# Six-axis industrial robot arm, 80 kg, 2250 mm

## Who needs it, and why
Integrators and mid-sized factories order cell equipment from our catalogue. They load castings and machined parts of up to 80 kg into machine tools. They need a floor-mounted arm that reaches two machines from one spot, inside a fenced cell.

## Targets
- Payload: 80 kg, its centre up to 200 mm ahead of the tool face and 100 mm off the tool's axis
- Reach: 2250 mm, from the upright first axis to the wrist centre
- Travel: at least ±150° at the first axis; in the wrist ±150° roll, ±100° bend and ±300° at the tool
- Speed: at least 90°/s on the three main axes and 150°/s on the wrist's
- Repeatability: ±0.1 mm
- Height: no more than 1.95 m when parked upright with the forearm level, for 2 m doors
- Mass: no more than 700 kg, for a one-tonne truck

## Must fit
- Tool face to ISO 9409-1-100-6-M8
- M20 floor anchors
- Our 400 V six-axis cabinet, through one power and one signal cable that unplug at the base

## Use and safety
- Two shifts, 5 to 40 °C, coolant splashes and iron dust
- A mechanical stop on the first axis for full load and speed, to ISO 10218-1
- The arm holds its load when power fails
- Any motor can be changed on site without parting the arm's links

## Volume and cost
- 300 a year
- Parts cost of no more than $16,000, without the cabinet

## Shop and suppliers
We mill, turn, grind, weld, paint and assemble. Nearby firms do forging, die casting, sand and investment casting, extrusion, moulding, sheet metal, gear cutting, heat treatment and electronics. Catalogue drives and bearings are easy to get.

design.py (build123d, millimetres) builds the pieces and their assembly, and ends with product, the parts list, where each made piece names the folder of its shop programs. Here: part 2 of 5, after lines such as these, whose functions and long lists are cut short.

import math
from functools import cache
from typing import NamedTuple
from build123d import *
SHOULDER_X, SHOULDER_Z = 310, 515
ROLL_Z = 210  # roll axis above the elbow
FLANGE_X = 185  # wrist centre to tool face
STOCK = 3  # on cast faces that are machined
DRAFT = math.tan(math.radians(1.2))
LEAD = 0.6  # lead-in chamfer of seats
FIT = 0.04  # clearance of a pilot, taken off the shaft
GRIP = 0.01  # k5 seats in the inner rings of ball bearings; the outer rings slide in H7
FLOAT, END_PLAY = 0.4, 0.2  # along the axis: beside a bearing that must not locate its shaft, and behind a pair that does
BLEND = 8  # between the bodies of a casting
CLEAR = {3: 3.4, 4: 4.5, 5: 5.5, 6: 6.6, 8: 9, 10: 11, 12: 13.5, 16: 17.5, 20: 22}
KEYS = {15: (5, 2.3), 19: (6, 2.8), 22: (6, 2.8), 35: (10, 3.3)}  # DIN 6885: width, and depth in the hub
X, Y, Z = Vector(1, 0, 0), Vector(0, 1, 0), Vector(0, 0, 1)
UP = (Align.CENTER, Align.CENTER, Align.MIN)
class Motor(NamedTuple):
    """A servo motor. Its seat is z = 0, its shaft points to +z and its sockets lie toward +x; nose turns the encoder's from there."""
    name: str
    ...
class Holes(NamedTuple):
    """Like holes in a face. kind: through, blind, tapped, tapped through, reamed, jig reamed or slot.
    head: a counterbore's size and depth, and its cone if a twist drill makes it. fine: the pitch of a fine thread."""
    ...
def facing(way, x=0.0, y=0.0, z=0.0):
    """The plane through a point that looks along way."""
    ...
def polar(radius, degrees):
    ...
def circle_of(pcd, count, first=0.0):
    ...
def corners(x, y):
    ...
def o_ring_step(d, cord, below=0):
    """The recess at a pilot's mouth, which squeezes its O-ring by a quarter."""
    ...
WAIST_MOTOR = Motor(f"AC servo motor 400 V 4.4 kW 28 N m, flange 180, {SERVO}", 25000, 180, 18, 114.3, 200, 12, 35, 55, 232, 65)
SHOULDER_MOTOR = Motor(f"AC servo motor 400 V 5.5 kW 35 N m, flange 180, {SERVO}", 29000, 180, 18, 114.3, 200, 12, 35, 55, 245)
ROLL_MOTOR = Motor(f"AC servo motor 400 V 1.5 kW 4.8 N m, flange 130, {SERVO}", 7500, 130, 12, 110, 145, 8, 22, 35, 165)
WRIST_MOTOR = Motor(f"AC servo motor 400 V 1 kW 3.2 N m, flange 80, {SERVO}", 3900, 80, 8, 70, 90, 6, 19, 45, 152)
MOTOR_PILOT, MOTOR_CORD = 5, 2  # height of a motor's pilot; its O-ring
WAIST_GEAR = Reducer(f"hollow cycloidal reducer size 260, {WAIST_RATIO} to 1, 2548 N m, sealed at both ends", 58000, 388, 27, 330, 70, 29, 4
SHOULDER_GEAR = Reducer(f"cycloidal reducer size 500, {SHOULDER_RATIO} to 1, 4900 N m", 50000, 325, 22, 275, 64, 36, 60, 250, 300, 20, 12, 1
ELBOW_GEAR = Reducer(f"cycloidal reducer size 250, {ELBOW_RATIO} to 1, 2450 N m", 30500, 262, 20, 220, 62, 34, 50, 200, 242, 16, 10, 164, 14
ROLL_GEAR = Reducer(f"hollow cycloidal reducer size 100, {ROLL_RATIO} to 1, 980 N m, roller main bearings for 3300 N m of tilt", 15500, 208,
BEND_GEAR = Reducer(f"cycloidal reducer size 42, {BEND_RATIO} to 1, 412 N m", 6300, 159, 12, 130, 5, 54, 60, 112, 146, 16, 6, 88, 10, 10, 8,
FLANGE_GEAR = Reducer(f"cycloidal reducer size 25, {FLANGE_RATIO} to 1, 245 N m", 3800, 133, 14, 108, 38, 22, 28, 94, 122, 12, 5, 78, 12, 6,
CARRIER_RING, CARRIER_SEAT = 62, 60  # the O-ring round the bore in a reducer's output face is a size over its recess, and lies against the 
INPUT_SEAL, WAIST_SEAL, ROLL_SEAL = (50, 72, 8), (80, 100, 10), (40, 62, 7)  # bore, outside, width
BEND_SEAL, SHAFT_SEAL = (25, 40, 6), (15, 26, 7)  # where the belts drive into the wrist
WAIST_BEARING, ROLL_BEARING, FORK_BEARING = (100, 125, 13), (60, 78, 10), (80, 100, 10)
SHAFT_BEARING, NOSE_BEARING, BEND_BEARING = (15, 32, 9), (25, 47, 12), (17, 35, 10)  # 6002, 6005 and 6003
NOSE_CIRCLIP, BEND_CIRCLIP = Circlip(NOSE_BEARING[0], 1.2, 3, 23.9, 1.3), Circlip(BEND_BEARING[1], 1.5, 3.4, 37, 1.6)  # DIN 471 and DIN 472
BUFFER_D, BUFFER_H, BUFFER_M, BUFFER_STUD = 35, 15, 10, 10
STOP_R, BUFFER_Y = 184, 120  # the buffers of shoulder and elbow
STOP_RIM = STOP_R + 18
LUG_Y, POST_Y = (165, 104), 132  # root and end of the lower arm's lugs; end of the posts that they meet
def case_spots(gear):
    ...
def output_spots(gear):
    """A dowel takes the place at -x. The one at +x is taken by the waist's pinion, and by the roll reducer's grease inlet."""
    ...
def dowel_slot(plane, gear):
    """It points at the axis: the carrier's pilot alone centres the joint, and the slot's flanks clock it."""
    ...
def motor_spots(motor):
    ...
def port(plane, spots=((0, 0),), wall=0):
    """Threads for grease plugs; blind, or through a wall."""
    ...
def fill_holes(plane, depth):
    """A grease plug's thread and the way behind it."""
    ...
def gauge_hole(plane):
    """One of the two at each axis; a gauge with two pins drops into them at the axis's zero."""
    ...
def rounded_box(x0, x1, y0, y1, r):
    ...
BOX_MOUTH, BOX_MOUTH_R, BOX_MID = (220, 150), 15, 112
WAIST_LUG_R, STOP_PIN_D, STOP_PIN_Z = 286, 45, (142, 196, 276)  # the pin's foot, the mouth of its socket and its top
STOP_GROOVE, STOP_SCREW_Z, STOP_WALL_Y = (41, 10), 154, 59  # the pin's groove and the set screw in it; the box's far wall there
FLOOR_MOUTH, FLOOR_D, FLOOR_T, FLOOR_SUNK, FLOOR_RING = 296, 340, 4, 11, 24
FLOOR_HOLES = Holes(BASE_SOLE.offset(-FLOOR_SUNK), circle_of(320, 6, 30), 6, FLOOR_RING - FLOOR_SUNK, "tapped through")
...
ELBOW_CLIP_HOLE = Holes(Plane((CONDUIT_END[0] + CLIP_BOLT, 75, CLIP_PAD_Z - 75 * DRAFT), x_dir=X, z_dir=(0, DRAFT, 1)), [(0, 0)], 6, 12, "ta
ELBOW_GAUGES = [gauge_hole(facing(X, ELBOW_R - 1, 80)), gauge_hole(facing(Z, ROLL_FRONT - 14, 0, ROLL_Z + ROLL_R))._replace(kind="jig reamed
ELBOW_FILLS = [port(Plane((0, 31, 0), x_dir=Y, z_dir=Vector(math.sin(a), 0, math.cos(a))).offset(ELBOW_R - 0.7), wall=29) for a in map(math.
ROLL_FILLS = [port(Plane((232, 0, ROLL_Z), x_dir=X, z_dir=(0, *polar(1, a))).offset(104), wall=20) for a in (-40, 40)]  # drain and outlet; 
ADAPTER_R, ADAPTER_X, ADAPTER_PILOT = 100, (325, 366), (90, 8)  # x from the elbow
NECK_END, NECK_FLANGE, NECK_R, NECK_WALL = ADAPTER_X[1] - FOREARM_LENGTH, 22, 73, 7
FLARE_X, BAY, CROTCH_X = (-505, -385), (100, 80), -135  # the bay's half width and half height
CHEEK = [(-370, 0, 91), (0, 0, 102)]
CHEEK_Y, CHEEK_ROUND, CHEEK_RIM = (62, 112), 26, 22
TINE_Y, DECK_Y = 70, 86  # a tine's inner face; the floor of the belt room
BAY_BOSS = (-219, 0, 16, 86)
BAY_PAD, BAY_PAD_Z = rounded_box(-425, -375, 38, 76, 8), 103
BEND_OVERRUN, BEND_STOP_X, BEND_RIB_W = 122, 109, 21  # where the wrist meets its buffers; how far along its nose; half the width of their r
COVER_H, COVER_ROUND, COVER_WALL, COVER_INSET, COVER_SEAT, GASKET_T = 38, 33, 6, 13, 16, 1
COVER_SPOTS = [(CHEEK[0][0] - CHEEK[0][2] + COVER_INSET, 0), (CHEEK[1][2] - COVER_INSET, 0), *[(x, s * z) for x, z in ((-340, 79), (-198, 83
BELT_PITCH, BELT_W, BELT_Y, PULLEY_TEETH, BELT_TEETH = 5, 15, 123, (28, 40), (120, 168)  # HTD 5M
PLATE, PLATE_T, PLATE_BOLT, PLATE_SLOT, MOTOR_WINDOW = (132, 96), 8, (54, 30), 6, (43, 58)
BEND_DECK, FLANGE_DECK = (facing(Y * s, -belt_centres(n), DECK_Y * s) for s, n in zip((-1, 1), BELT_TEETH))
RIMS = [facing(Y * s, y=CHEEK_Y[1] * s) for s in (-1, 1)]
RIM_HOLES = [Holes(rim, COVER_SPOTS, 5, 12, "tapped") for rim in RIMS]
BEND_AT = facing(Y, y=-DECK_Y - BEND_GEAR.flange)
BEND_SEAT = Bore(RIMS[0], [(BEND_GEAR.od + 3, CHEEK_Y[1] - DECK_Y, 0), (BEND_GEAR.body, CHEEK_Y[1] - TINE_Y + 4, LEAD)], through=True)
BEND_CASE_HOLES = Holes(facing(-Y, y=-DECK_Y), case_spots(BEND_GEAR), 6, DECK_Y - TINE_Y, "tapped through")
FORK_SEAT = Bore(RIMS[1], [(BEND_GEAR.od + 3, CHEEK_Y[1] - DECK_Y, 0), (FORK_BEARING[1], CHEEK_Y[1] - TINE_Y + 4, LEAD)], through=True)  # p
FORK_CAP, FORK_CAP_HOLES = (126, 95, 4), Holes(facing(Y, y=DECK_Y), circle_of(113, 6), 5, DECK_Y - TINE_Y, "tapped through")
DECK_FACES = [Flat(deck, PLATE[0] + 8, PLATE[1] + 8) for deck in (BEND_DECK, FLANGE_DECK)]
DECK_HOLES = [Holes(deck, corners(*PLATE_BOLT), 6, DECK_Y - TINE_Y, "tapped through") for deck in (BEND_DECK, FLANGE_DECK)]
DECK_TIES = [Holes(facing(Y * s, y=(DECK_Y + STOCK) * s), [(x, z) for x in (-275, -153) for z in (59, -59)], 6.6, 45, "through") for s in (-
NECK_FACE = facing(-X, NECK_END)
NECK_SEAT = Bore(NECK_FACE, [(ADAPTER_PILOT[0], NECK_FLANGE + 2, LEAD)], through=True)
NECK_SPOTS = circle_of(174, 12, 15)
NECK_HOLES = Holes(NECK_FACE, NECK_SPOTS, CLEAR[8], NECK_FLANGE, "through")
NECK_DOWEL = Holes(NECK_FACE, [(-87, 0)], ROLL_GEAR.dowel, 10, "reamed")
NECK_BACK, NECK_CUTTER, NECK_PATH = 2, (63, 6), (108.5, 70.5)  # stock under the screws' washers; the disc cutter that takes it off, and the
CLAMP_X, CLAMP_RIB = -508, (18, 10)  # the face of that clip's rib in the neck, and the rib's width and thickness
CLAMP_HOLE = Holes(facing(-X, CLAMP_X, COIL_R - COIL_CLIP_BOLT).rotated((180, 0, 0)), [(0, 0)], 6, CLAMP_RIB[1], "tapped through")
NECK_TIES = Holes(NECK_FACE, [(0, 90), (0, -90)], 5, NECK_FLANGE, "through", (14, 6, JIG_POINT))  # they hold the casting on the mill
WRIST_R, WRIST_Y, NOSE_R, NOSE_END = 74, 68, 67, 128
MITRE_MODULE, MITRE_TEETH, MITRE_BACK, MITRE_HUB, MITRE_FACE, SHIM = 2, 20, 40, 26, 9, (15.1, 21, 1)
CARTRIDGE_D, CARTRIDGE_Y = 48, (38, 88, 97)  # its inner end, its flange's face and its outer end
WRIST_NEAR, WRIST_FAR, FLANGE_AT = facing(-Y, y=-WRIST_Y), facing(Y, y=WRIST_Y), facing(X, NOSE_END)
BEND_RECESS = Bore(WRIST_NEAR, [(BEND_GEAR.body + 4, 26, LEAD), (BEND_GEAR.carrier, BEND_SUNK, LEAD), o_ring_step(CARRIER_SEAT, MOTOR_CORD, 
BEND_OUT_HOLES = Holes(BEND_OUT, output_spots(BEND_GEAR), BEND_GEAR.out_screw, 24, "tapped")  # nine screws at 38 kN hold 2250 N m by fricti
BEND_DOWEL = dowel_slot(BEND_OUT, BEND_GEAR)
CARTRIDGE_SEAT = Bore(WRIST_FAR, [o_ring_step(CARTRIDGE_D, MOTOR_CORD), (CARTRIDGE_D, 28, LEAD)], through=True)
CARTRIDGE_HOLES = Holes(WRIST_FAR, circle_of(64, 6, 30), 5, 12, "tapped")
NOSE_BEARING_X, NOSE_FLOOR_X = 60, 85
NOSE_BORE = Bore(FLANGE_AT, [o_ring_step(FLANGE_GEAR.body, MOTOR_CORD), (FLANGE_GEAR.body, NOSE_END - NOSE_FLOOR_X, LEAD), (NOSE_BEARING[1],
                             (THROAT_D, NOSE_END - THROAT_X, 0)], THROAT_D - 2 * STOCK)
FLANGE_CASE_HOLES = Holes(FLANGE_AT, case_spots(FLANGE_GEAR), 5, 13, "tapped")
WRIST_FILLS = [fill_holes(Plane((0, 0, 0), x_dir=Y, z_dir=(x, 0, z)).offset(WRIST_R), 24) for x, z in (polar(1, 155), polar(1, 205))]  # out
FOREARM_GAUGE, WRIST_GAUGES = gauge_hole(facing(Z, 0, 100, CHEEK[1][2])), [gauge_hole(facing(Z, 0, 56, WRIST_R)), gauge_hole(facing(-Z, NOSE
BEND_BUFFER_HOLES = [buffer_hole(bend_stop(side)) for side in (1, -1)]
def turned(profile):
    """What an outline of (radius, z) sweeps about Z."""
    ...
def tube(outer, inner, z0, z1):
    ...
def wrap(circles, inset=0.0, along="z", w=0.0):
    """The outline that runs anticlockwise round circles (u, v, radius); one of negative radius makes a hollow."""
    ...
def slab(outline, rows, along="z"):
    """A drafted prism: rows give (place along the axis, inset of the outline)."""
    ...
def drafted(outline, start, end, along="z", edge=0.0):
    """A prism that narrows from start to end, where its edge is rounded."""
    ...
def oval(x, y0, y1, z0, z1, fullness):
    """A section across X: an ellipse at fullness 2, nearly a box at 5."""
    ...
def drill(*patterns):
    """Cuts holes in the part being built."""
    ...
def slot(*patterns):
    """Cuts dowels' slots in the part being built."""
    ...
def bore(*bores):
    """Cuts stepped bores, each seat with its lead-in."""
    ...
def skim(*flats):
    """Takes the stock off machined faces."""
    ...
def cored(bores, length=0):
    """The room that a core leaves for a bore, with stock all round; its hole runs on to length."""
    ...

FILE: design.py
@cache
def turret_skin():
    (near, far), (small, large) = BARREL_Y, BARREL_R
    with BuildPart() as barrel:
        add(turned([(0, near - far), (small, near - far), (large, 0), (SHOULDER_GEAR.od / 2 + 1, 0), (SHOULDER_GEAR.od / 2, STOCK), (0, STOCK)]))
        add(turned([(0, near - far), (BOWL_R[0], near - far), (BOWL_R[1], BOWL_FLOOR - STOCK - far), (0, BOWL_FLOOR - STOCK - far)]), mode=Mode.SUBTRACT)
        fillet(barrel.faces().sort_by(Axis.Z)[0].edges(), 7)
    with BuildPart() as disc:
        add(turned([(0, HUB_Z - STOCK), (HUB_R, HUB_Z - STOCK), (HUB_R, DISC_Z), (DISC_R, DISC_Z), (DISC_R - 1, DISC_TOP), (CROWN_R + 6, DISC_TOP), (CROWN_R, CROWN_Z), (0, CROWN_Z)]))
        fillet([e for e in disc.edges().filter_by(GeomType.CIRCLE) if e.radius > HUB_R - 1 and e.center().Z > HUB_Z], 6)
    with BuildPart() as skin:
        add(disc.part)
        add(Solid.make_loft([oval(*row, 4) for row in NOSE]) - SHOULDER_AT * tube(2 * BOWL_R[0] + 8, 0, -300, 10))
        add(SHOULDER_AT * barrel.part)
        y0, y1 = TURRET_ARCH_Y
        arch = slab(TURRET_ARCH, [(y1, 0), (y0 + 4, 0.7), (y0, 4)], "y") - slab(TURRET_WINDOW, [(y1 + 1, 0), (y0 + 4, -0.7), (y0 - 1, -5)], "y")
        add(arch - SHOULDER_AT * tube(2 * small, 0, -100, 10))
        add(drafted(WAIST_LUG, 345, WAIST_LUG_Z, edge=3))
        fillet(skin.edges(Select.NEW), BLEND)
        add(WAIST_MOTOR_SEAT * slab(rounded_box(-90, 90, -90, 90, 16), [(-38, 10), (-30, 0), (STOCK, 0)]))
        add(slab(rounded_box(-60, 60, 40, 172, 10), [(DISC_TOP - 4, -2), (CROWN_Z, 0)]))  # land for the trough's lid
        for angle, overrun in SHOULDER_STOPS:  # a post on a corbel, its face square to the buffer
            side, face, (ahead, deep) = math.copysign(1, overrun), SHOULDER_LUG_W + BUFFER_H, SHOULDER_CORBEL
            heel = face + SHOULDER_POST
            post = [(heel - 5, 148, 5), (heel - 5, STOP_R - 2, 5), (face + 5, STOP_RIM - 5, 5), (face + 5, 167, 5)]
            corbel = [(heel - 5, 120, 6), (heel - 5, STOP_R - 2, 6), (face + 5, STOP_RIM - 5, 6), (face - ahead, STOP_R, 6), (face - ahead, 150, 6)]
            at = Pos(SHOULDER_X, 0, SHOULDER_Z) * Rot(0, angle + overrun, 0)
            for outline, end in ((corbel, far - deep), (post, POST_Y)):
                add(at * drafted([(side * x, z, r) for x, z, r in outline][::int(side)], far, end, "y"))
    return skin.part


@cache
def turret_room():
    with BuildPart() as room:
        add(cored(TURRET_BORE, CROWN_Z + 1 - HUB_Z))
        for y, z in ((0, TROUGH_SILL[1]), (TROUGH_SILL[0], TROUGH_Z)):
            add(Pos(0, y, z) * Box(2 * TROUGH_R - 2, DISC_R + 5 - y, CROWN_Z + 1 - z, align=(Align.CENTER, Align.MIN, Align.MIN), mode=Mode.PRIVATE))
        add(WAIST_MOTOR_SEAT * slab(LID_LEDGE, [(CROWN_Z - LID_LEDGE_T - WAIST_MOTOR_Z, 0), (0, 0)]), mode=Mode.SUBTRACT)
        add(Pos(0, ENTRY_Y, TROUGH_Z) * Box(*ENTRY, CROWN_Z + 1 - TROUGH_Z, align=UP, mode=Mode.PRIVATE))
        add([cored(WAIST_MOTOR_BORE, WAIST_MOTOR_Z - HUB_Z), Solid.make_loft([oval(*row, 3) for row in LEAD_WAY], ruled=True), LEAD_EXIT * tube(LEAD_EXIT_D, 0, 0, 110)])
        rib = slab(HUB_RIB, [(y, 0) for y in HUB_RIB_Y], "y")
        add(turned([(74, 258), (100, 258), (116, 271), (140, 273), (146, 284), (74, 284)]) - rib)  # the hub's hollow
        add(turned([(74, 283), (145, 283), (170, 298), (170, 312), (74, 312)]) - slab(HUB_WEB, [(280, 0), (320, 0)]) - rib)
        add([cored(SHOULDER_MOTOR_BORE, SHOULDER_WALL + 5), cored(SHOULDER_SEAT)])
        add(SHOULDER_AT * tube(SHOULDER_GEAR.body + 4, 0, BOWL_FLOOR + SHOULDER_WALL - BARREL_Y[1], -32))
    return room.part


def make_turret():
    with BuildPart() as turret:
        add(turret_skin())
        add(turret_room(), mode=Mode.SUBTRACT)
        skim(TURRET_FACE, WAIST_MOTOR_FACE, SHOULDER_MOTOR_FACE, SHOULDER_FACE)
        bore(TURRET_BORE, WAIST_MOTOR_BORE, SHOULDER_MOTOR_BORE, SHOULDER_SEAT)
        slot(WAIST_DOWEL)
        drill(WAIST_OUT_HOLES, WAIST_MOTOR_HOLES, SHOULDER_MOTOR_HOLES, SHOULDER_CASE_HOLES)
        drill(ARCH_HOLES, DISC_HOLES, LID_HOLES, TRAY_HOLES, *WAIST_FILLS[0], *WAIST_FILLS[1], SHOULDER_FILLS, *TURRET_GAUGES)
    return turret.part


def arm_rows(wall):
    (near, far), (across, deep) = ARM_Y, ARM_BEVEL
    lean = (ARM_PARTING - near - deep) * DRAFT
    return [(near + wall, across + wall / 2), (near + deep + wall / 2, lean + wall), (ARM_PARTING, wall), (far - deep - wall / 2, lean + wall), (far - wall, across + wall / 2)]


@cache
def lower_arm_skin():
    near, far = ARM_Y
    with BuildPart() as skin:
        add(slab(ARM, arm_rows(0), "y"))
        for z, r, rim, _ in ARM_BOSSES:
            add(facing(Y, z=z) * turned([(0, near), (r - 6, near), (r - 1.3, near + 5), (r, ARM_PARTING), (rim + 1, ARM_PROUD - 5), (rim - 4, ARM_PROUD), (0, ARM_PROUD)]))
        foot = -ARM_BOSSES[0][1]
        gate = drafted(rounded_box(-ARM_GATE / 2, ARM_GATE / 2, foot - 9, foot + 9, 3), ARM_PARTING, ARM_PARTING - ARM_GATE, "y")
        add(gate.split(Plane.XY.offset(foot)))
        add([at * drafted(rounded_box(-SHOULDER_LUG_W, SHOULDER_LUG_W, STOP_R - 18, end, 6), *LUG_Y, "y", 3) for at, end in zip(SHOULDER_LUGS, SHOULDER_LUG_ENDS)])
        add([stop.lug_at * drafted(stop.lug, *LUG_Y, "y", 3) for stop in STOPS])
        w, h = HOSE_PAD[0] / 2, HOSE_PAD[1] / 2
        add([drafted(rounded_box(x - w, x + w, z - h, z + h, 8), far - 1, ARM_PROUD, "y", 2) for x, z in HOSE_PADS])
    return skin.part


@cache
def lower_arm_room():
    with BuildPart() as room:
        add(slab(ARM_ROOM, arm_rows(ARM_WALL), "y") - drafted(SHOULDER_LUG_BACKING, ARM_Y[0], LUG_Y[0], "y", 4))
        add(slab(ARM_DUCT, [(y, 0) for y in ARM_DUCT_Y], "y"))
        for (z, _, _, r), (_, _, y, web), clip in zip(ARM_BOSSES, ARM_ENDS, ARM_CLIP_HOLES):
            floor = y + web + STOCK
            pocket = facing(Y, z=z) * turned([(0, floor), (r - 1, floor), (r + 2, ARM_PROUD + 1), (0, ARM_PROUD + 1)])
            zc = clip.plane.origin.Z
            add(pocket - drafted(rounded_box(-14, CLIP_BOLT + 10, zc - 13, zc + 13, 8), floor - 1, CLIP_Y, "y"))  # with a boss for the harness clip
        add(ARM_EARTH.plane * turned([(0, -STOCK - 1), (11, -STOCK - 1), (10, STOCK), (0, STOCK)]), mode=Mode.SUBTRACT)
    return room.part


def arm_recess(seat):
    d, depth, _ = seat.steps[0]
    return seat.plane * turned([(0, 1), (d / 2 - 2, 1), (d / 2 - STOCK, STOCK - depth), (0, STOCK - depth)])


def make_lower_arm():
    with BuildPart() as arm:
        add(lower_arm_skin())
        add([lower_arm_room(), *map(arm_recess, ARM_SEATS)], mode=Mode.SUBTRACT)
        skim(*ARM_RINGS, ARM_EARTH_FACE)
        bore(*ARM_SEATS)
        slot(*ARM_DOWELS)
        drill(*ARM_BOLTS, *ARM_VENTS, *ARM_CLIP_HOLES, *ARM_BUFFER_HOLES, ARM_EARTH, *HOSE_HOLES, *ARM_FILLS[0], *ARM_FILLS[1], *ARM_GAUGES)
    return arm.part


def both_ways(outline, near, far, edge):
    """A prism along Y that is drafted both ways from y = 0, with bevelled edges."""
    return slab(outline, [(near, edge - near * DRAFT), (near + edge, -(near + edge) * DRAFT), (0, 0), (far - edge, (far - edge) * DRAFT), (far, edge + far * DRAFT)], "y")


@cache
def elbow_skin():
    with BuildPart() as barrel:
        length = ROLL_FRONT - ROLL_BACK
        add(turned([(0, -length), (40, -length), (88, 1.5 - length), (104, 30 - length), (105, -62), (ROLL_R, -58), (ROLL_R, -2), (ROLL_R - 3, STOCK), (0, STOCK)]))
        fillet([e for e in barrel.edges().filter_by(GeomType.CIRCLE) if round(e.radius) in (88, 104)], 18)
        fillet([e for e in barrel.edges().filter_by(GeomType.CIRCLE) if round(e.center().Z) in (-62, -58)], 5)
    with BuildPart() as skin:
        add(both_ways(ELBOW_BOSS, ELBOW_FACE_Y, ELBOW_SEAT_Y - 1, 3))
        add(both_ways(ELBOW_GUSSET, *ELBOW_GUSSET_Y, 4))
        fillet(skin.edges(Select.NEW), BLEND / 2)
        add(ELBOW_AT * turned([(0, -5), (ELBOW_GEAR.od / 2 + 1, -5), (ELBOW_GEAR.od / 2, STOCK), (0, STOCK)]))
        add(ELBOW_MOTOR_SEAT * drafted(rounded_box(-94, 94, -94, 94, 32), -6, STOCK))
        y0, y1 = ELBOW_ARCH_Y
        add(both_ways(ELBOW_ARCH, y0, y1, 4) - slab(ELBOW_WINDOW, [(y0 - 1, -5), (y0 + 4, -0.2), (0, 0), (y1 - 4, -0.5), (y1 + 1, -5)], "y"))
        add([ROLL_MOUTH * barrel.part, ROLL_MOUTH * tube(ROLL_BOSS[0], 0, -length - ROLL_BOSS[1], 1 - length)])
        half, y = ROLL_MOTOR.frame / 2 + 1, -ROLL_CENTRES
        block = [[(y + half - 10, ROLL_Z - h + 8, 10), (y + half - 10, ROLL_Z + h - 8, 10), (y - w + 10, ROLL_Z + h - 11, 10), (y - w + 10, ROLL_Z - h + 11, 10)] for w, h in ((half, half), (half - 0.5, half), (14, 44))]
        add(Solid.make_loft([wrap(section, 0, "x", x) for section, x in zip(block, (ROLL_MOTOR_X - STOCK, *ROLL_BLOCK))], ruled=True))
        add(both_ways(CLIP_PAD, -8, 91, 2))
        x0, x1, w = TOP_PAD
        add(both_ways(rounded_box(x0, x1, ROLL_Z + 85, TOP_PAD_Z + 0.5, 7), -w, w, 4))
        add(drafted(SIDE_PAD, 0, SIDE_PAD_Y, "y", 3))
        clear = ELBOW_GEAR.od / 2 + 15
        gap = ELBOW_AT * turned([(0, -7), (clear, -7), (clear + 2, 40), (0, 40)])  # round the reducer's flange
        add([stop.post_at * drafted(stop.post, 0, POST_Y, "y") - gap for stop in STOPS])
    return skin.part


@cache
def elbow_room():
    with BuildPart() as room:
        add([cored(ELBOW_MOTOR_BORE, ELBOW_WALL + 5), cored(ELBOW_SEAT)])
        add(ELBOW_AT * tube(ELBOW_GEAR.body + 4, 0, ELBOW_MOTOR_Y + ELBOW_WALL - ELBOW_SEAT_Y, -28))
        add([cored(ROLL_BORE, ROLL_FRONT - ROLL_BACK + ROLL_BOSS[1] + 1), cored(ROLL_MOTOR_BORE, 76)])
        add(drafted(ELBOW_POCKET, ELBOW_GUSSET_Y[0] - 1, ELBOW_POCKET_Y, "y", 3))
    return room.part

def make_elbow_housing():
    with BuildPart() as elbow:
        add(elbow_skin())
        add(elbow_room(), mode=Mode.SUBTRACT)
        skim(ELBOW_MOTOR_FACE, ELBOW_FACE, ROLL_FACE, ROLL_MOTOR_FACE)
        bore(ELBOW_MOTOR_BORE, ELBOW_SEAT, ROLL_BORE, ROLL_MOTOR_BORE)
        drill(ELBOW_MOTOR_HOLES, ELBOW_CASE_HOLES, ROLL_CASE_HOLES, ROLL_MOTOR_HOLES)
        drill(TOP_PAD_HOLES, ELBOW_TIES, PAD_TIES, ELBOW_CLIP_HOLE, *ELBOW_FILLS, *ROLL_FILLS, *ELBOW_GAUGES)
    return elbow.part


def neck_loft(start, end, wall, width):
    """The neck, which swells from a tube into the motor bay."""
    sections = []
    for k in range(19):
        x = start + (end - start) * k / 18
        t = min(max((x - FLARE_X[0]) / (FLARE_X[1] - FLARE_X[0]), 0), 1)
        t = t * t * (3 - 2 * t)
        w, h = NECK_R - wall + (width - NECK_R + wall) * t, NECK_R - wall + (BAY[1] - NECK_R) * t
        sections.append(oval(x, -w, w, -h, h, 2 + 3 * t))
    return Solid.make_loft(sections)


@cache
def forearm_skin():
    with BuildPart() as cheek:
        add(slab(CHEEK, [(CHEEK_Y[0], 0), (CHEEK_Y[1] + STOCK, 0)], "y"))
        fillet(cheek.faces().sort_by(Axis.Y)[0].edges(), CHEEK_ROUND)
    with BuildPart() as flange:
        rear = -NECK_FLANGE - NECK_BACK
        add(turned([(0, STOCK), (ADAPTER_R, STOCK), (ADAPTER_R, rear), (NECK_R + 5, rear), (NECK_R - 2, rear - 9), (0, rear - 9)]))
        fillet([e for e in flange.edges().filter_by(GeomType.CIRCLE) if e.radius > NECK_R + 6 and e.center().Z < 0], 4)
    with BuildPart() as skin:
        add(neck_loft(NECK_END + NECK_FLANGE - 4, CROTCH_X + 20, 0, BAY[0]))
        add([NECK_FACE * flange.part, cheek.part, mirror(cheek.part, Plane.XZ, mode=Mode.PRIVATE)])
        x, y, r, top = BAY_BOSS
        add(Pos(x, y) * turned([(0, BAY[1] - 4), (r + 2, BAY[1] - 4), (r, top), (0, top)]))
        fillet(skin.edges(Select.NEW), BLEND / 2)
        add(slab(rounded_box(CROTCH_X, 200, -TINE_Y, TINE_Y, 14), [(-110, -110 * DRAFT), (0, 0), (110, -110 * DRAFT)]), mode=Mode.SUBTRACT)  # the fork's gap
        fillet([e for e in skin.edges().filter_by(GeomType.BSPLINE) if e.bounding_box().min.Y > CHEEK_Y[0] and e.center().X < CROTCH_X and e.is_interior], BLEND)
        split(bisect_by=Plane.XZ, keep=Keep.BOTTOM)
        mirror(about=Plane.XZ)
        add(drafted(BAY_PAD, BAY[1] - 25, BAY_PAD_Z, edge=4))
        rib = slab(rounded_box(CROTCH_X - 10, CROTCH_X + 19, -BEND_RIB_W, BEND_RIB_W, 3), [(-BAY[1], BAY[1] * DRAFT), (0, 0), (BAY[1], BAY[1] * DRAFT)])
        for holes in BEND_BUFFER_HOLES:
            rib = rib.split(holes.plane, keep=Keep.BOTTOM)
        add(rib)
    return skin.part


@cache
def forearm_room():
    with BuildPart() as room:
        add(neck_loft(NECK_END + NECK_FLANGE - 3, CROTCH_X - 12, NECK_WALL, TINE_Y))
        half = CLAMP_RIB[0] / 2
        add(CLAMP_HOLE.plane * slab(rounded_box(-NECK_R, half, -half, half, half - 1), [(-CLAMP_RIB[1], 0), (0, 0)]), mode=Mode.SUBTRACT)
        add([cored(NECK_SEAT), NECK_FACE * tube(ADAPTER_PILOT[0] - 2 * STOCK, 0, -NECK_FLANGE - 5, 0)])
        for side in (1, -1):  # belt rooms
            add(slab(CHEEK, [((DECK_Y + STOCK) * side, CHEEK_RIM + 1), ((CHEEK_Y[1] + STOCK + 1) * side, CHEEK_RIM)], "y"))
        for deck in (BEND_DECK, FLANGE_DECK):  # windows for the motors
            w, h = MOTOR_WINDOW
            add(slab(rounded_box(deck.origin.X - w, deck.origin.X + w, -h, h, 8), [(-DECK_Y - 10, 0), (DECK_Y + 10, 0)], "y"))
        add([facing(Y) * tube(BEND_GEAR.body - 2 * STOCK, 0, -DECK_Y - 10, -TINE_Y + 1), facing(Y) * tube(FORK_SEAT.steps[-1][0] - 2 * STOCK, 0, TINE_Y - 1, DECK_Y + 10)])
    return room.part


def make_forearm():
    with BuildPart() as forearm:
        add(forearm_skin())
        add(forearm_room(), mode=Mode.SUBTRACT)
        for plane in (*RIMS, NECK_FACE):
            add(plane * Box(1200, 400, 10, align=UP, mode=Mode.PRIVATE), mode=Mode.SUBTRACT)
        skim(*DECK_FACES)
        with BuildSketch(NECK_FACE.offset(-NECK_FLANGE)):  # seats of the neck screws' washers
            for middle in (0, 180):
                SlotArc(Edge.make_circle(NECK_PATH[0], start_angle=middle - NECK_PATH[1], end_angle=middle + NECK_PATH[1]), NECK_CUTTER[0])
        extrude(amount=-NECK_CUTTER[1], mode=Mode.SUBTRACT)
        bore(BEND_SEAT, FORK_SEAT, NECK_SEAT)
        drill(*RIM_HOLES, BEND_CASE_HOLES, FORK_CAP_HOLES, *DECK_HOLES, *DECK_TIES, NECK_HOLES, NECK_TIES, NECK_DOWEL, *BEND_BUFFER_HOLES, CLAMP_HOLE, FOREARM_GAUGE)
    return forearm.part


COVER_HOLES = Holes(facing(Z, z=COVER_H), COVER_SPOTS, CLEAR[5], COVER_H, "through", (10, COVER_H - COVER_SEAT))


def cover_skin():
    return drafted(CHEEK, -STOCK, COVER_H, edge=COVER_ROUND)


def cover_room():
    with BuildPart() as room:
        add(slab(CHEEK, [(-STOCK - 1, COVER_WALL + 2), (COVER_H - COVER_WALL, COVER_WALL + 4)]))
        fillet(room.faces().sort_by(Axis.Z)[-1].edges(), COVER_ROUND - COVER_WALL)
        with Locations(*COVER_SPOTS):  # screw bosses
            add(turned([(0, -STOCK - 1), (8, -STOCK - 1), (10, COVER_H), (0, COVER_H)]), mode=Mode.SUBTRACT)
    return room.part


def make_side_cover():
    with BuildPart() as cover:
        add(cover_skin())
        add(cover_room(), mode=Mode.SUBTRACT)
        split(bisect_by=Plane.XY)
        drill(COVER_HOLES)
    return cover.part


@cache
def wrist_skin():
    with BuildPart() as skin:
        y = WRIST_Y + STOCK
        add(facing(Y) * turned([(0, -y), (WRIST_R - 2, -y), (WRIST_R, 4 - y), (WRIST_R, y - 4), (WRIST_R - 2, y), (0, y)]))
        add(facing(X) * turned([(0, 0), (NOSE_R - 8, 0), (NOSE_R - 8, 80), (NOSE_R, 90), (NOSE_R, NOSE_END + STOCK), (0, NOSE_END + STOCK)]))
        fillet(skin.edges(Select.NEW), BLEND / 2)
    return skin.part


@cache
def wrist_room():
    with BuildPart() as room:
        add([cored(BEND_RECESS._replace(steps=BEND_RECESS.steps[:2]), WRIST_Y), cored(CARTRIDGE_SEAT), cored(NOSE_BORE, NOSE_END)])
        add(facing(Y) * turned([(0, -25), (BEND_RECESS.hole / 2, -25), (30, -4), (50, -4), (52, -2), (52, 38), (46, 44), (0, 44)]))  # room for the mitre gears
    return room.part


def make_wrist_body():
    with BuildPart() as wrist:
        add(wrist_skin())
        add(wrist_room(), mode=Mode.SUBTRACT)
        for plane in (WRIST_NEAR, WRIST_FAR, FLANGE_AT):
            split(bisect_by=plane, keep=Keep.BOTTOM)
        bore(BEND_RECESS, CARTRIDGE_SEAT, NOSE_BORE)
        slot(BEND_DOWEL)
        drill(BEND_OUT_HOLES, CARTRIDGE_HOLES, FLANGE_CASE_HOLES, *WRIST_FILLS[0], *WRIST_FILLS[1], *WRIST_GAUGES)
    return wrist.part


BACKLASH = 0.1
SPLINE = (1.5, 18)  # module and teeth of the input shaft's end


def flank(module, count, backlash):
    """(radius, half the tooth's angle) from root to tip of a 20 degree involute."""
    pitch = module * count / 2
    base, root = pitch * math.cos(math.radians(20)), pitch - 1.25 * module

    def involute(r):
        angle = math.acos(min(base / r, 1))
        return math.tan(angle) - angle

    start = max(base, root)
    radii = [start + (pitch + module - start) * t for t in (0, 0.1, 0.3, 0.6, 1)]
    return [(r, (math.pi * module / 2 - backlash) / (2 * pitch) + involute(pitch) - involute(r)) for r in [root] * (root < base) + radii]


def toothed(module, count, z0, z1, backlash=BACKLASH):
    """A toothed disc, with a tooth on +x."""
    side, edges = flank(module, count, backlash), []
    for k in range(count):
        def at(r, angle):
            return Vector(*polar(r, math.degrees(angle) + 360 * k / count), z0)
        rise, fall = [at(r, -a) for r, a in side], [at(r, a) for r, a in side]
        for points in (rise, fall):
            edges += [Edge.make_spline(points[-5:])] + [Edge.make_line(*points[:2]) for _ in points[5:]]
        edges.append(Edge.make_three_point_arc(rise[-1], at(side[-1][0], 0), fall[-1]))
        edges.append(Edge.make_three_point_arc(fall[0], at(side[0][0], math.pi / count), at(side[0][0], math.tau / count - side[0][1])))
    return Solid.extrude(Face(Wire(edges)), (0, 0, z1 - z0))


def cut_teeth(module, count, z0, z1):
    add(tube(module * (count + 4), 0, z0, z1) - toothed(module, count, z0 - 1, z1 + 1), mode=Mode.SUBTRACT)


def keyway(d, z0, z1, play=0.0):
    width, depth = KEYS[d]
    return Solid.make_box(d / 2 + depth + play, width + play, z1 - z0, Plane((0, -(width + play) / 2, z0)))


def staircase(start, steps, way, end_lead=0.5):
    """An outline of (radius, z) through steps of (diameter, end), with its outside corners broken; way is 1 on a shaft and -1 in a bore."""
    points = [(steps[0][0] / 2 - way * end_lead, start), (steps[0][0] / 2, start + end_lead)]
    for (d, z), (after, _) in zip(steps, steps[1:]):
        r, r2 = d / 2, after / 2
        points += [(r, z), (r2 - way * 0.5, z), (r2, z + 0.5)] if (r2 - r) * way > 0 else [(r, z - 0.5), (r - way * 0.5, z), (r2, z)]
    d, z = steps[-1]
    return points + [(d / 2, z - end_lead), (d / 2 - way * end_lead, z)]


class Pinion(NamedTuple):
    """A gear on a motor's shaft; z counts from the motor's seat."""
    motor: Motor
    module: float
    teeth: int
    cup: float
    neck: float
    start: float
    end: float


PINION_START, PINION_RELIEF, PINION_HEAD, PINION_HOLE = 6, 4, (15, 11), 8.4
SCREW_SEAL = (8.7, 14, 1)  # a bonded seal under the end screw keeps the grease out of the keyway
WAIST_PINION = Pinion(WAIST_MOTOR, WAIST_MODULE, WAIST_TEETH[0], 64, 38, 95, 119)
ROLL_PINION = Pinion(ROLL_MOTOR, ROLL_MODULE, ROLL_TEETH[0], 21, 40, 49, 73)
INPUT_SHAFT = Pinion(SHOULDER_MOTOR, *SPLINE, 61, 23, 89, 109)


def pinion_outside(p):
    cup, neck, tip = INPUT_SEAL[0] / 2, p.neck / 2, p.module * (p.teeth + 2) / 2
    return [(cup - 0.5, PINION_START), (cup, PINION_START + 0.5), (cup, p.cup - 3), (cup - 1, p.cup), (neck + 1, p.cup), (neck, p.cup + 1),
            (neck, p.start - (tip - neck) * 1.5), (tip, p.start), (tip, p.end - 0.8), (tip - 0.8, p.end)]


def pinion_inside(p):
    r, floor = p.motor.shaft / 2 + 0.01, p.motor.reach
    relief = p.motor.shaft / 2 + KEYS[p.motor.shaft][1] + 0.2
    return [(r + LEAD, PINION_START), (r, PINION_START + LEAD), (r, floor - PINION_RELIEF), (relief, floor - PINION_RELIEF), (relief, floor), (PINION_HOLE / 2, floor),
            (PINION_HOLE / 2, p.end - PINION_HEAD[1]), (PINION_HEAD[0] / 2, p.end - PINION_HEAD[1]), (PINION_HEAD[0] / 2, p.end)]


def pinion(p):
    with BuildPart() as part:
        add(turned(pinion_outside(p) + pinion_inside(p)[::-1]))
        add(keyway(p.motor.shaft, 0, p.motor.reach - 1), mode=Mode.SUBTRACT)
        cut_teeth(p.module, p.teeth, p.start - 9, p.end + 1)
    return part.part


def make_waist_pinion():
    return pinion(WAIST_PINION)


def make_roll_pinion():
    return pinion(ROLL_PINION)


def make_input_shaft():
    return pinion(INPUT_SHAFT)


class Wheel(NamedTuple):
    """The centre gear on a hollow reducer's input; its hub carries a bearing."""
    module: float
    teeth: int
    bore: float
    bearing: tuple
    shoulder: float
    holes: Holes


WHEEL_W, WHEEL_RISE = 20, 4  # face width; how far the reducer's input stands out of its carrier
WAIST_WHEEL = Wheel(WAIST_MODULE, WAIST_TEETH[1], 90, WAIST_BEARING, 3, Holes(facing(Z, z=WHEEL_W), circle_of(128, 6), CLEAR[6], WHEEL_W, "through", (11, 7)))
ROLL_WHEEL = Wheel(ROLL_MODULE, ROLL_TEETH[1], 50, ROLL_BEARING, 2, Holes(facing(Z, z=WHEEL_W), circle_of(80, 6), CLEAR[5], WHEEL_W, "through", (10, 6)))


def wheel_outlines(w):
    d, _, width = w.bearing
    end = WHEEL_W + w.shoulder + width
    return staircase(0, [(w.module * (w.teeth + 2), WHEEL_W), (d + 5, WHEEL_W + w.shoulder), (d + GRIP, end)], 1), staircase(0, [(w.bore, end)], -1)


def wheel_ties(w):
    """Two holes that hold the blank on the mill."""
    return Holes(facing(Z, z=WHEEL_W), circle_of(w.module * w.teeth - 26, 2, 90), CLEAR[6], WHEEL_W, "through")


def wheel(w):
    outside, inside = wheel_outlines(w)
    with BuildPart() as part:
        add(turned(outside + inside[::-1]))
        drill(w.holes, wheel_ties(w))
        cut_teeth(w.module, w.teeth, -1, WHEEL_W + 1)
    return part.part


def make_waist_wheel():
    return wheel(WAIST_WHEEL)


def make_roll_wheel():
    return wheel(ROLL_WHEEL)


class Sleeve(NamedTuple):
    """The tube that keeps cables off a hollow reducer's input; its flange lies below z = 0."""
    d: float
    bore: float
    length: float
    flange: float
    pilot: float
    screw: int
    holes: Holes


WAIST_SLEEVE = Sleeve(WAIST_SEAL[0], 70, 168, 112, WAIST_GEAR.bore, 5, Holes(facing(-Z, z=-8), circle_of(99, 6), CLEAR[5], 8, "through"))
ROLL_SLEEVE = Sleeve(ROLL_SEAL[0], 32, 141, 64, ROLL_GEAR.bore, 4, Holes(facing(-Z, z=-5), circle_of(54, 4, 45), CLEAR[4], 5, "through"))
SLEEVE_PILOT, SLEEVE_GROOVE = 8, (2.6, 5.4)  # the pilot's length, and the ends of its O-ring's groove


def groove_floor(s):
    return s.pilot - 1.5 * MOTOR_CORD


def sleeve_outlines(s):
    outside = staircase(-s.holes.depth, [(s.flange, 0), (s.pilot - FIT, SLEEVE_PILOT), (s.d, s.length)], 1)
    return outside[:-2] + [(s.d / 2, s.length - 3), (s.d / 2 - 1, s.length)], staircase(-s.holes.depth, [(s.bore, s.length)], -1, 1.5)


def sleeve(s):
    outside, inside = sleeve_outlines(s)
    with BuildPart() as part:
        add(turned(outside + inside[::-1]))
        add(tube(s.pilot + 1, groove_floor(s), *SLEEVE_GROOVE), mode=Mode.SUBTRACT)
        drill(s.holes)
    return part.part


def make_waist_sleeve():
    return sleeve(WAIST_SLEEVE)


def make_roll_sleeve():
    return sleeve(ROLL_SLEEVE)


ADAPTER_T = ADAPTER_X[1] - ROLL_SEAT_X - ROLL_GEAR.out  # z = 0 lies on the reducer's output
ADAPTER_BACK = ADAPTER_X[0] - ROLL_SEAT_X - ROLL_GEAR.out
ADAPTER_OUTSIDE = staircase(ADAPTER_BACK, [(2 * ADAPTER_R, ADAPTER_T), (ADAPTER_PILOT[0] - FIT, ADAPTER_T + ADAPTER_PILOT[1])], 1, 1)
ADAPTER_INSIDE = staircase(ADAPTER_BACK, [(ROLL_GEAR.carrier, 0), (70, ADAPTER_T + ADAPTER_PILOT[1])], -1, LEAD)
ADAPTER_BOLTS = Holes(facing(Z, z=ADAPTER_T), output_spots(ROLL_GEAR), CLEAR[ROLL_GEAR.out_screw], ADAPTER_T, "through", (20, 14))  # sunk for screws with captive washers
ADAPTER_DOWEL = dowel_slot(facing(-Z), ROLL_GEAR)
ADAPTER_HOLES = Holes(facing(Z, z=ADAPTER_T), NECK_SPOTS, 8, 21, "tapped")
NECK_PIN = Holes(facing(Z, z=ADAPTER_T), NECK_DOWEL.spots, NECK_DOWEL.d, 9, "reamed")
ADAPTER_GAUGE = gauge_hole(facing(Y, y=ADAPTER_R, z=ADAPTER_T - 21))
INLET_R, INLET_Z, INLET_RING = ROLL_GEAR.out_pcd / 2, 12, (10, 1.5)  # the roll reducer's grease comes in through its carrier's face, inside an O-ring
ADAPTER_FILL = (*fill_holes(facing(X, ADAPTER_R, z=INLET_Z), ADAPTER_R - INLET_R - 1), Holes(facing(-Z), [(INLET_R, 0)], 8, INLET_Z + 4, "blind"))


def make_roll_adapter():
    with BuildPart() as adapter:
        add(turned(ADAPTER_OUTSIDE + ADAPTER_INSIDE[::-1]))
        slot(ADAPTER_DOWEL)
        drill(ADAPTER_BOLTS, ADAPTER_HOLES, NECK_PIN, ADAPTER_GAUGE, *ADAPTER_FILL)
    return adapter.part


TOOL_T = FLANGE_X - NOSE_END - FLANGE_GEAR.out  # ISO 9409-1-100-6-M8: 125 h8, recess 63 H7, dowel 8 H7
TOOL_D, TOOL_RECESS, TOOL_PCD, TOOL_PILOT, TOOL_TURN = 125, (63, 6), 100, 3, 45
TOOL_OUTSIDE = staircase(-TOOL_PILOT, [(106, 5), (TOOL_D, TOOL_T)], 1, 1)
TOOL_BOLTS = Holes(facing(Z, z=TOOL_T), output_spots(FLANGE_GEAR), CLEAR[6], TOOL_T, "through", (11, 14))
TOOL_HOLES = Holes(facing(Z, z=TOOL_T), circle_of(TOOL_PCD, 6, 15), 8, 14, "tapped")
TOOL_PIN = Holes(facing(Z, z=TOOL_T), [polar(TOOL_PCD / 2, 90 - TOOL_TURN)], 8, 10, "reamed")
TOOL_DOWEL = dowel_slot(facing(-Z), FLANGE_GEAR)
TOOL_RING = o_ring_step(CARRIER_SEAT, MOTOR_CORD)
TOOL_GAUGE = gauge_hole(Plane((0, 0, TOOL_T - 12), x_dir=Z, z_dir=polar(1, -90 - TOOL_TURN) + (0,)).offset(TOOL_D / 2))
TOOL_FILL = fill_holes(facing(Z, z=TOOL_T - TOOL_RECESS[1]), TOOL_T - TOOL_RECESS[1])  # the flange reducer's inlet, sunk in the recess
TOOL_BACK = [(FLANGE_GEAR.carrier / 2 + LEAD, -TOOL_PILOT), (FLANGE_GEAR.carrier / 2, LEAD - TOOL_PILOT), (FLANGE_GEAR.carrier / 2, 0), (TOOL_RING[0] / 2, 0), (TOOL_RING[0] / 2, TOOL_RING[1])]
TOOL_FRONT = [(TOOL_RECESS[0] / 2 + LEAD, TOOL_T), (TOOL_RECESS[0] / 2, TOOL_T - LEAD), (TOOL_RECESS[0] / 2, TOOL_T - TOOL_RECESS[1])]


def make_tool_flange():
    with BuildPart() as flange:
        add(turned([*TOOL_OUTSIDE, *TOOL_FRONT, (0, TOOL_FRONT[-1][1]), (0, TOOL_BACK[-1][1]), *TOOL_BACK[::-1]]))
        slot(TOOL_DOWEL)
        drill(TOOL_BOLTS, TOOL_HOLES, TOOL_PIN, TOOL_GAUGE, *TOOL_FILL)
    return flange.part


CAP_PILOT, CAP_D, CAP_T, CAP_CORD, SEAL_LIP = 3, 52, 7, 1.5, 2  # the shaft cap; the lip that a seal is pressed against
CAP_RING = o_ring_step(SHAFT_BEARING[1], CAP_CORD)
SHAFT_SEATS = (MITRE_BACK + SHIM[2], CARTRIDGE_Y[2] - CAP_PILOT - SHAFT_BEARING[2])  # z counts from the wrist centre
CARTRIDGE_OUTSIDE = staircase(CARTRIDGE_Y[0], [(CARTRIDGE_D - FIT, WRIST_Y), (FORK_BEARING[0] + GRIP, DECK_Y - FLOAT), (FORK_BEARING[0] + 5, CARTRIDGE_Y[1]), (50, CARTRIDGE_Y[2])], 1)
CARTRIDGE_INSIDE = staircase(CARTRIDGE_Y[0], [(28, SHAFT_SEATS[0] - END_PLAY), (SHAFT_BEARING[1], CARTRIDGE_Y[2] - CAP_RING[1]), (CAP_RING[0], CARTRIDGE_Y[2])], -1, 0.3)
CARTRIDGE_BOLTS = Holes(facing(Z, z=CARTRIDGE_Y[1]), CARTRIDGE_HOLES.spots, CLEAR[5], CARTRIDGE_Y[1] - WRIST_Y, "through")
SHAFT_CAP_HOLES = Holes(facing(Z, z=CARTRIDGE_Y[2]), circle_of(43, 3), 3, 8, "tapped")
CAP_OUTSIDE = staircase(-CAP_PILOT, [(SHAFT_BEARING[1] - FIT, 0), (CAP_D, CAP_T)], 1)
CAP_INSIDE = staircase(-CAP_PILOT, [(SHAFT_SEAL[1], CAP_T - SEAL_LIP), (SHAFT_SEAL[0] + 3, CAP_T)], -1)
CAP_BOLTS = Holes(facing(Z, z=CAP_T), SHAFT_CAP_HOLES.spots, CLEAR[3], CAP_T, "through")
BEND_COVER_FLANGE, BEND_COVER_T, BEND_COVER_ROOM = 8, 14, BEND_GEAR.spigot + 1  # z = 0 lies on the back of the reducer's flange
SNOUT_D, SNOUT_END = 47, 30  # the cover reaches into the hollow of the pulley, and holds its bearing under the belt
BEND_SEAT_Z = (SNOUT_END - 2 - BEND_BEARING[2], SNOUT_END - 2)  # that bearing, between a circlip and a lip
BEND_GROOVE_Z = (BEND_SEAT_Z[0] - BEND_CIRCLIP.slot, BEND_SEAT_Z[0])
BEND_COVER_OUTSIDE = staircase(0, [(BEND_GEAR.od, BEND_COVER_FLANGE), (BEND_GEAR.body + 4, BEND_COVER_T), (SNOUT_D, SNOUT_END)], 1)
BEND_COVER_INSIDE = staircase(0, [o_ring_step(BEND_GEAR.body, MOTOR_CORD)[:2], (BEND_GEAR.body, BEND_COVER_ROOM), (BEND_SEAL[1], BEND_COVER_T - SEAL_LIP),
                                  (BEND_BEARING[1], BEND_SEAT_Z[1]), (BEND_BEARING[1] - 5, SNOUT_END)], -1, 0.3)
BEND_COVER_BOLTS = Holes(facing(Z, z=BEND_COVER_FLANGE), case_spots(BEND_GEAR), CLEAR[BEND_GEAR.screw], BEND_COVER_FLANGE, "through")
BEND_FILLS = port(facing(Z, z=BEND_COVER_T), [(0, 50), (0, -50)], BEND_COVER_T - BEND_COVER_ROOM)  # inlet and vent, beside the pulley; their plugs seat on collars
BEND_SHOULDER = 22  # of the shaft and of the pulley's boss, either side of the bearing's inner ring
# The mitre gear's thrust goes through a circlip and the nose bearing into this cap, whose rim lies between the nose's floor and the reducer's case.
NOSE_CAP_Z = (NOSE_BEARING_X + NOSE_BEARING[2] + END_PLAY / 2, NOSE_END - FLANGE_GEAR.spigot - END_PLAY / 2)  # z counts from the wrist centre
NOSE_CAP_OUTSIDE = staircase(NOSE_CAP_Z[0], [(NOSE_BEARING[1] - 0.2, NOSE_FLOOR_X), (FLANGE_GEAR.body - 0.4, NOSE_CAP_Z[1])], 1, 0.3)
NOSE_CAP_INSIDE = staircase(NOSE_CAP_Z[0], [(NOSE_BEARING[1] - 7, NOSE_CAP_Z[1] - 1), (FLANGE_GEAR.body - 10, NOSE_CAP_Z[1])], -1, 0.3)
SPACER_END = DECK_Y - FLOAT - FORK_BEARING[2] - WRIST_Y - END_PLAY / 2  # the fork bearing's spacer; z = 0 lies on the wrist body
SPACER_OUTSIDE, SPACER_INSIDE = staircase(0, [(FORK_BEARING[0] + 5, SPACER_END)], 1, 0.3), staircase(0, [(FORK_BEARING[0] + 0.2, SPACER_END)], -1, 0.3)
STOP_PIN_OUTSIDE = staircase(0, [(STOP_PIN_D - 0.1, STOP_PIN_Z[2] - STOP_PIN_Z[0])], 1, 2)
STOP_GROOVE_Z = [STOP_SCREW_Z - STOP_PIN_Z[0] + side * STOP_GROOVE[1] / 2 for side in (-1, 1)]
PULLEY_FACE, PULLEY_FLANGE, PULLEY_HUB = 17, 1.5, (35, 8)
PULLEY_MID = PULLEY_HUB[1] + PULLEY_FLANGE + PULLEY_FACE / 2  # from the hub's end to the belt's middle
SHAFT_D, SHAFT_START = SHAFT_BEARING[0], 17
SHAFT_OUTSIDE = staircase(SHAFT_START, [(SHAFT_D + GRIP, SHAFT_SEATS[0] + SHAFT_BEARING[2]), (19, SHAFT_SEATS[1]), (SHAFT_D + GRIP, BELT_Y + PULLEY_MID)], 1)
SHAFT_KEYS, KEY_LENGTH, KEY_SUNK = (29, BELT_Y + 6), 16, 3  # DIN 6885 A 5 x 5 x 16
BEND_KEY_LENGTH = 12  # it goes in after the bend cover, whose bearing doesn't pass over it
BEND_INPUT_END = -BELT_Y - PULLEY_MID - BEND_AT.origin.Y
BEND_KEY_Z = (BEND_INPUT_END - BEND_SEAT_Z[1]) / 2


def make_bevel_cartridge():
    with BuildPart() as cartridge:
        add(turned(CARTRIDGE_OUTSIDE + CARTRIDGE_INSIDE[::-1]))
        drill(CARTRIDGE_BOLTS, SHAFT_CAP_HOLES)
    return cartridge.part


def make_shaft_cap():
    with BuildPart() as cap:
        add(turned(CAP_OUTSIDE + CAP_INSIDE[::-1]))
        drill(CAP_BOLTS)
    return cap.part


def make_bend_cover():
    with BuildPart() as cover:
        add(turned(BEND_COVER_OUTSIDE + BEND_COVER_INSIDE[::-1]))
        add(tube(BEND_CIRCLIP.groove, 0, *BEND_GROOVE_Z), mode=Mode.SUBTRACT)
        drill(BEND_COVER_BOLTS, BEND_FILLS)
    return cover.part


def make_nose_cap():
    with BuildPart() as cap:
        add(turned(NOSE_CAP_OUTSIDE + NOSE_CAP_INSIDE[::-1]))
    return cap.part


def make_fork_spacer():
    with BuildPart() as spacer:
        add(turned(SPACER_OUTSIDE + SPACER_INSIDE[::-1]))
    return spacer.part

def make_stop_pin():
    with BuildPart() as pin:
        add(turned([(0, 0), *STOP_PIN_OUTSIDE, (0, STOP_PIN_OUTSIDE[-1][1])]))
        add(tube(STOP_PIN_D, STOP_GROOVE[0], *STOP_GROOVE_Z), mode=Mode.SUBTRACT)
    return pin.part


def key_slots(places, length=KEY_LENGTH):
    r = KEYS[SHAFT_D][0] / 2
    add([slab([(0, z - length / 2 + r, r), (0, z + length / 2 - r, r)], [(SHAFT_D / 2 - KEY_SUNK, 0), (SHAFT_D, 0)], "x") for z in places], mode=Mode.SUBTRACT)


def make_bevel_shaft():
    with BuildPart() as shaft:
        add(turned([(0, SHAFT_START), *SHAFT_OUTSIDE, (0, SHAFT_OUTSIDE[-1][1])]))
        key_slots(SHAFT_KEYS)
    return shaft.part


class Socket(NamedTuple):
    """A heavy-duty connector's panel housing: its place on the plate, the span of its screws, and its pins' columns, rows and pitch."""
    spot: tuple
    span: float
    pins: tuple


class Lead(NamedTuple):
    """A motor's cable: its thickness, its place in the waist sleeve, and the angle of its notch in the retainer."""
    d: float
    lane: tuple
    notch: float


class Bar(NamedTuple):
    """Eight joined terminals behind the connector plate: their place, pitch and bore, and the size and span of their two screws."""
    spot: tuple
    pitch: float
    bore: float
    screw: int
    span: float


SQUEEZE = 0.8  # what its screws leave of a gasket's thickness
PANEL, PANEL_R, PANEL_T, PANEL_GASKET_T = (254, 194), 8, 12, 6
GASKET_INSETS = (0.5, CHEEK_RIM - 1)
SOCKETS = POWER_SOCKET, SIGNAL_SOCKET = Socket((-78, 0), 130, (3, 10, 9)), Socket((-22, 0), 103, (6, 12, 5))  # sizes 24 B and 16 B
SOCKET_W, SOCKET_T, SOCKET_GASKET_T, SOCKET_DEPTH = 44, 4, 1.5, 16
SOCKET_Z = PANEL_T + SQUEEZE * SOCKET_GASKET_T
BOARD, BOARD_T, BOARD_BOLT, BOARD_SPOT, BOARD_RISE = (76, 56), 1.6, (33, 23), (58, 38), 8
BATTERY, BATTERY_SPOT, BATTERY_BOLT, BOND_SPOT = (62, 56, 22), (58, -36), 37, (14, 62)
BARS = EARTH_BAR, BRAKE_BAR = Bar((-19, -66), 7, 4.2, 5, 66), Bar((-24, 66), 5, 2.6, 3, 48)
BAR_WAYS, BAR_W, BAR_H, BAR_FOOT, BAR_DEPTH = 8, 12, 14, 3, 8
RETAINER_D, RETAINER_T, RETAINER_SPOT, RETAINER_POSTS, POST_LENGTH = 72, 12, (-50, 0), [(0, 14), (0, -14)], 55
LEAD_GRIP = 0.5  # a lead stands this far out of its notch, until the band is drawn tight
PANEL_AT = BOX_FACE.offset(SQUEEZE * PANEL_GASKET_T)


def around(centres, spots):
    return [(x + u, y + v) for x, y in centres for u, v in spots]


def from_behind(spots, m, depth):
    """Tapped holes in the connector plate's back. Like those of the sockets they are blind, and so don't pass the gaskets by."""
    return Holes(facing(-Z), [(x, -y) for x, y in spots], m, depth, "tapped")


def socket_bolts(s):
    return corners(16, s.span / 2)


def bar_bolts(b):
    return [(-b.span / 2, 0), (b.span / 2, 0)]


def bar_ways(b):
    return [((k - (BAR_WAYS - 1) / 2) * b.pitch, 0) for k in range(BAR_WAYS)]


def socket_cut(s):
    return 36, s.span - 16


PANEL_BOLTS = Holes(facing(Z, z=PANEL_T), BOX_HOLES.spots, CLEAR[6], PANEL_T, "through")
SOCKET_HOLES = Holes(facing(Z, z=PANEL_T), [at for s in SOCKETS for at in around([s.spot], socket_bolts(s))], 4, 7, "tapped")
BOND_HOLE = Holes(facing(Z, z=PANEL_T), [BOND_SPOT], 5, 7.2, "tapped")
BOARD_HOLES = from_behind(around([BOARD_SPOT], corners(*BOARD_BOLT)), 3, 7)
BATTERY_HOLES = from_behind(around([BATTERY_SPOT], [(-BATTERY_BOLT, 0), (BATTERY_BOLT, 0)]), 3, 7)
EARTH_HOLES, POST_HOLES = (from_behind(spots, 5, 7.2) for spots in (around([EARTH_BAR.spot], bar_bolts(EARTH_BAR)), around([RETAINER_SPOT], RETAINER_POSTS)))
BRAKE_HOLES = from_behind(around([BRAKE_BAR.spot], bar_bolts(BRAKE_BAR)), BRAKE_BAR.screw, 7)
PLATE_HOLES = Holes(facing(Z, z=PLATE_T), motor_spots(WRIST_MOTOR), 6, PLATE_T, "tapped through")
RETAINER_HOLES = Holes(facing(Z, z=RETAINER_T), RETAINER_POSTS, CLEAR[5], RETAINER_T, "through")
LID_R, LID_T, LID_TAIL = 88, 3, (58, 170)
CONDUIT_D, POWER_D, ELBOW_POWER_D, WRIST_POWER_D, SIGNAL_D = 35, 13, 11, 9, 7
ARM_LANE, CORE_R = (0, 9), 10  # the eight leads that go on to the arm: seven lie round the thickest


def core(angle):
    return around([ARM_LANE], [polar(CORE_R, angle)])[0]


LEADS = [  # each motor's power lead and encoder lead
    (Lead(POWER_D, (-18, -7), 225), Lead(SIGNAL_D, (1, -19), -45)),
    (Lead(POWER_D, (22, 3), 105), Lead(SIGNAL_D, (15, -12), 15)),
    (Lead(ELBOW_POWER_D, ARM_LANE, 195), Lead(SIGNAL_D, core(116), 45)),
    (Lead(WRIST_POWER_D, core(60), 165), Lead(SIGNAL_D, core(5), 75)),
    (Lead(WRIST_POWER_D, core(310), 135), Lead(SIGNAL_D, core(262), -75)),
    (Lead(WRIST_POWER_D, core(172), 255), Lead(SIGNAL_D, core(220), -15)),
]
LID_LANES = [(-26, 8), (3, -7)]  # the waist motor's leads, clear of the ledge
EXIT_LANES = [((6, 0), POWER_D), ((-9, 0), SIGNAL_D)]  # into the shoulder's bowl
ROLL_LANES = [((y, z), d) for z in (7, -7) for y, d in ((-6, WRIST_POWER_D), (7, SIGNAL_D))]  # through the roll sleeve
COIL_LANES = [(y, z * side) for side in (1, -1) for y, z in ((-3.6, 4.6), (4.5, 3.6))]  # close together, in the forearm
GROMMET_WALL, BUNG_LENGTH, BUNG_OVERSIZE = 1.5, 10, 2


def round_holes(spots, d):
    """Cuts holes in the sketch being drawn."""
    with Locations(*spots):
        Circle(d / 2, mode=Mode.SUBTRACT)


def open_slot(at, angle, width):
    """Cuts a slot from a point outward in the sketch being drawn, so that a lead goes in from the side."""
    with Locations(Pos(*at) * Rot(0, 0, angle)):
        Rectangle(20, width, align=(Align.MIN, Align.CENTER), mode=Mode.SUBTRACT)


def notch_spot(lead):
    return polar((RETAINER_D - lead.d) / 2 + LEAD_GRIP, lead.notch)


def make_connector_plate():
    with BuildPart() as plate:
        with BuildSketch():
            RectangleRounded(*PANEL, PANEL_R)
            for s in SOCKETS:
                with Locations(s.spot):
                    RectangleRounded(*socket_cut(s), 5, mode=Mode.SUBTRACT)
        extrude(amount=PANEL_T)
        drill(PANEL_BOLTS, SOCKET_HOLES, BOND_HOLE, BOARD_HOLES, BATTERY_HOLES, EARTH_HOLES, BRAKE_HOLES, POST_HOLES)
    return plate.part


def make_connector_gasket():
    with BuildPart() as gasket:
        with BuildSketch():
            RectangleRounded(*PANEL, PANEL_R)
            RectangleRounded(*BOX_MOUTH, BOX_MOUTH_R, mode=Mode.SUBTRACT)
            round_holes(BOX_HOLES.spots, CLEAR[6])
        extrude(amount=PANEL_GASKET_T)
    return gasket.part


def make_floor_plate():
    with BuildPart() as plate:
        with BuildSketch():
            Circle(FLOOR_D / 2)
            round_holes(FLOOR_HOLES.spots, CLEAR[6])
        extrude(amount=FLOOR_T)
    return plate.part
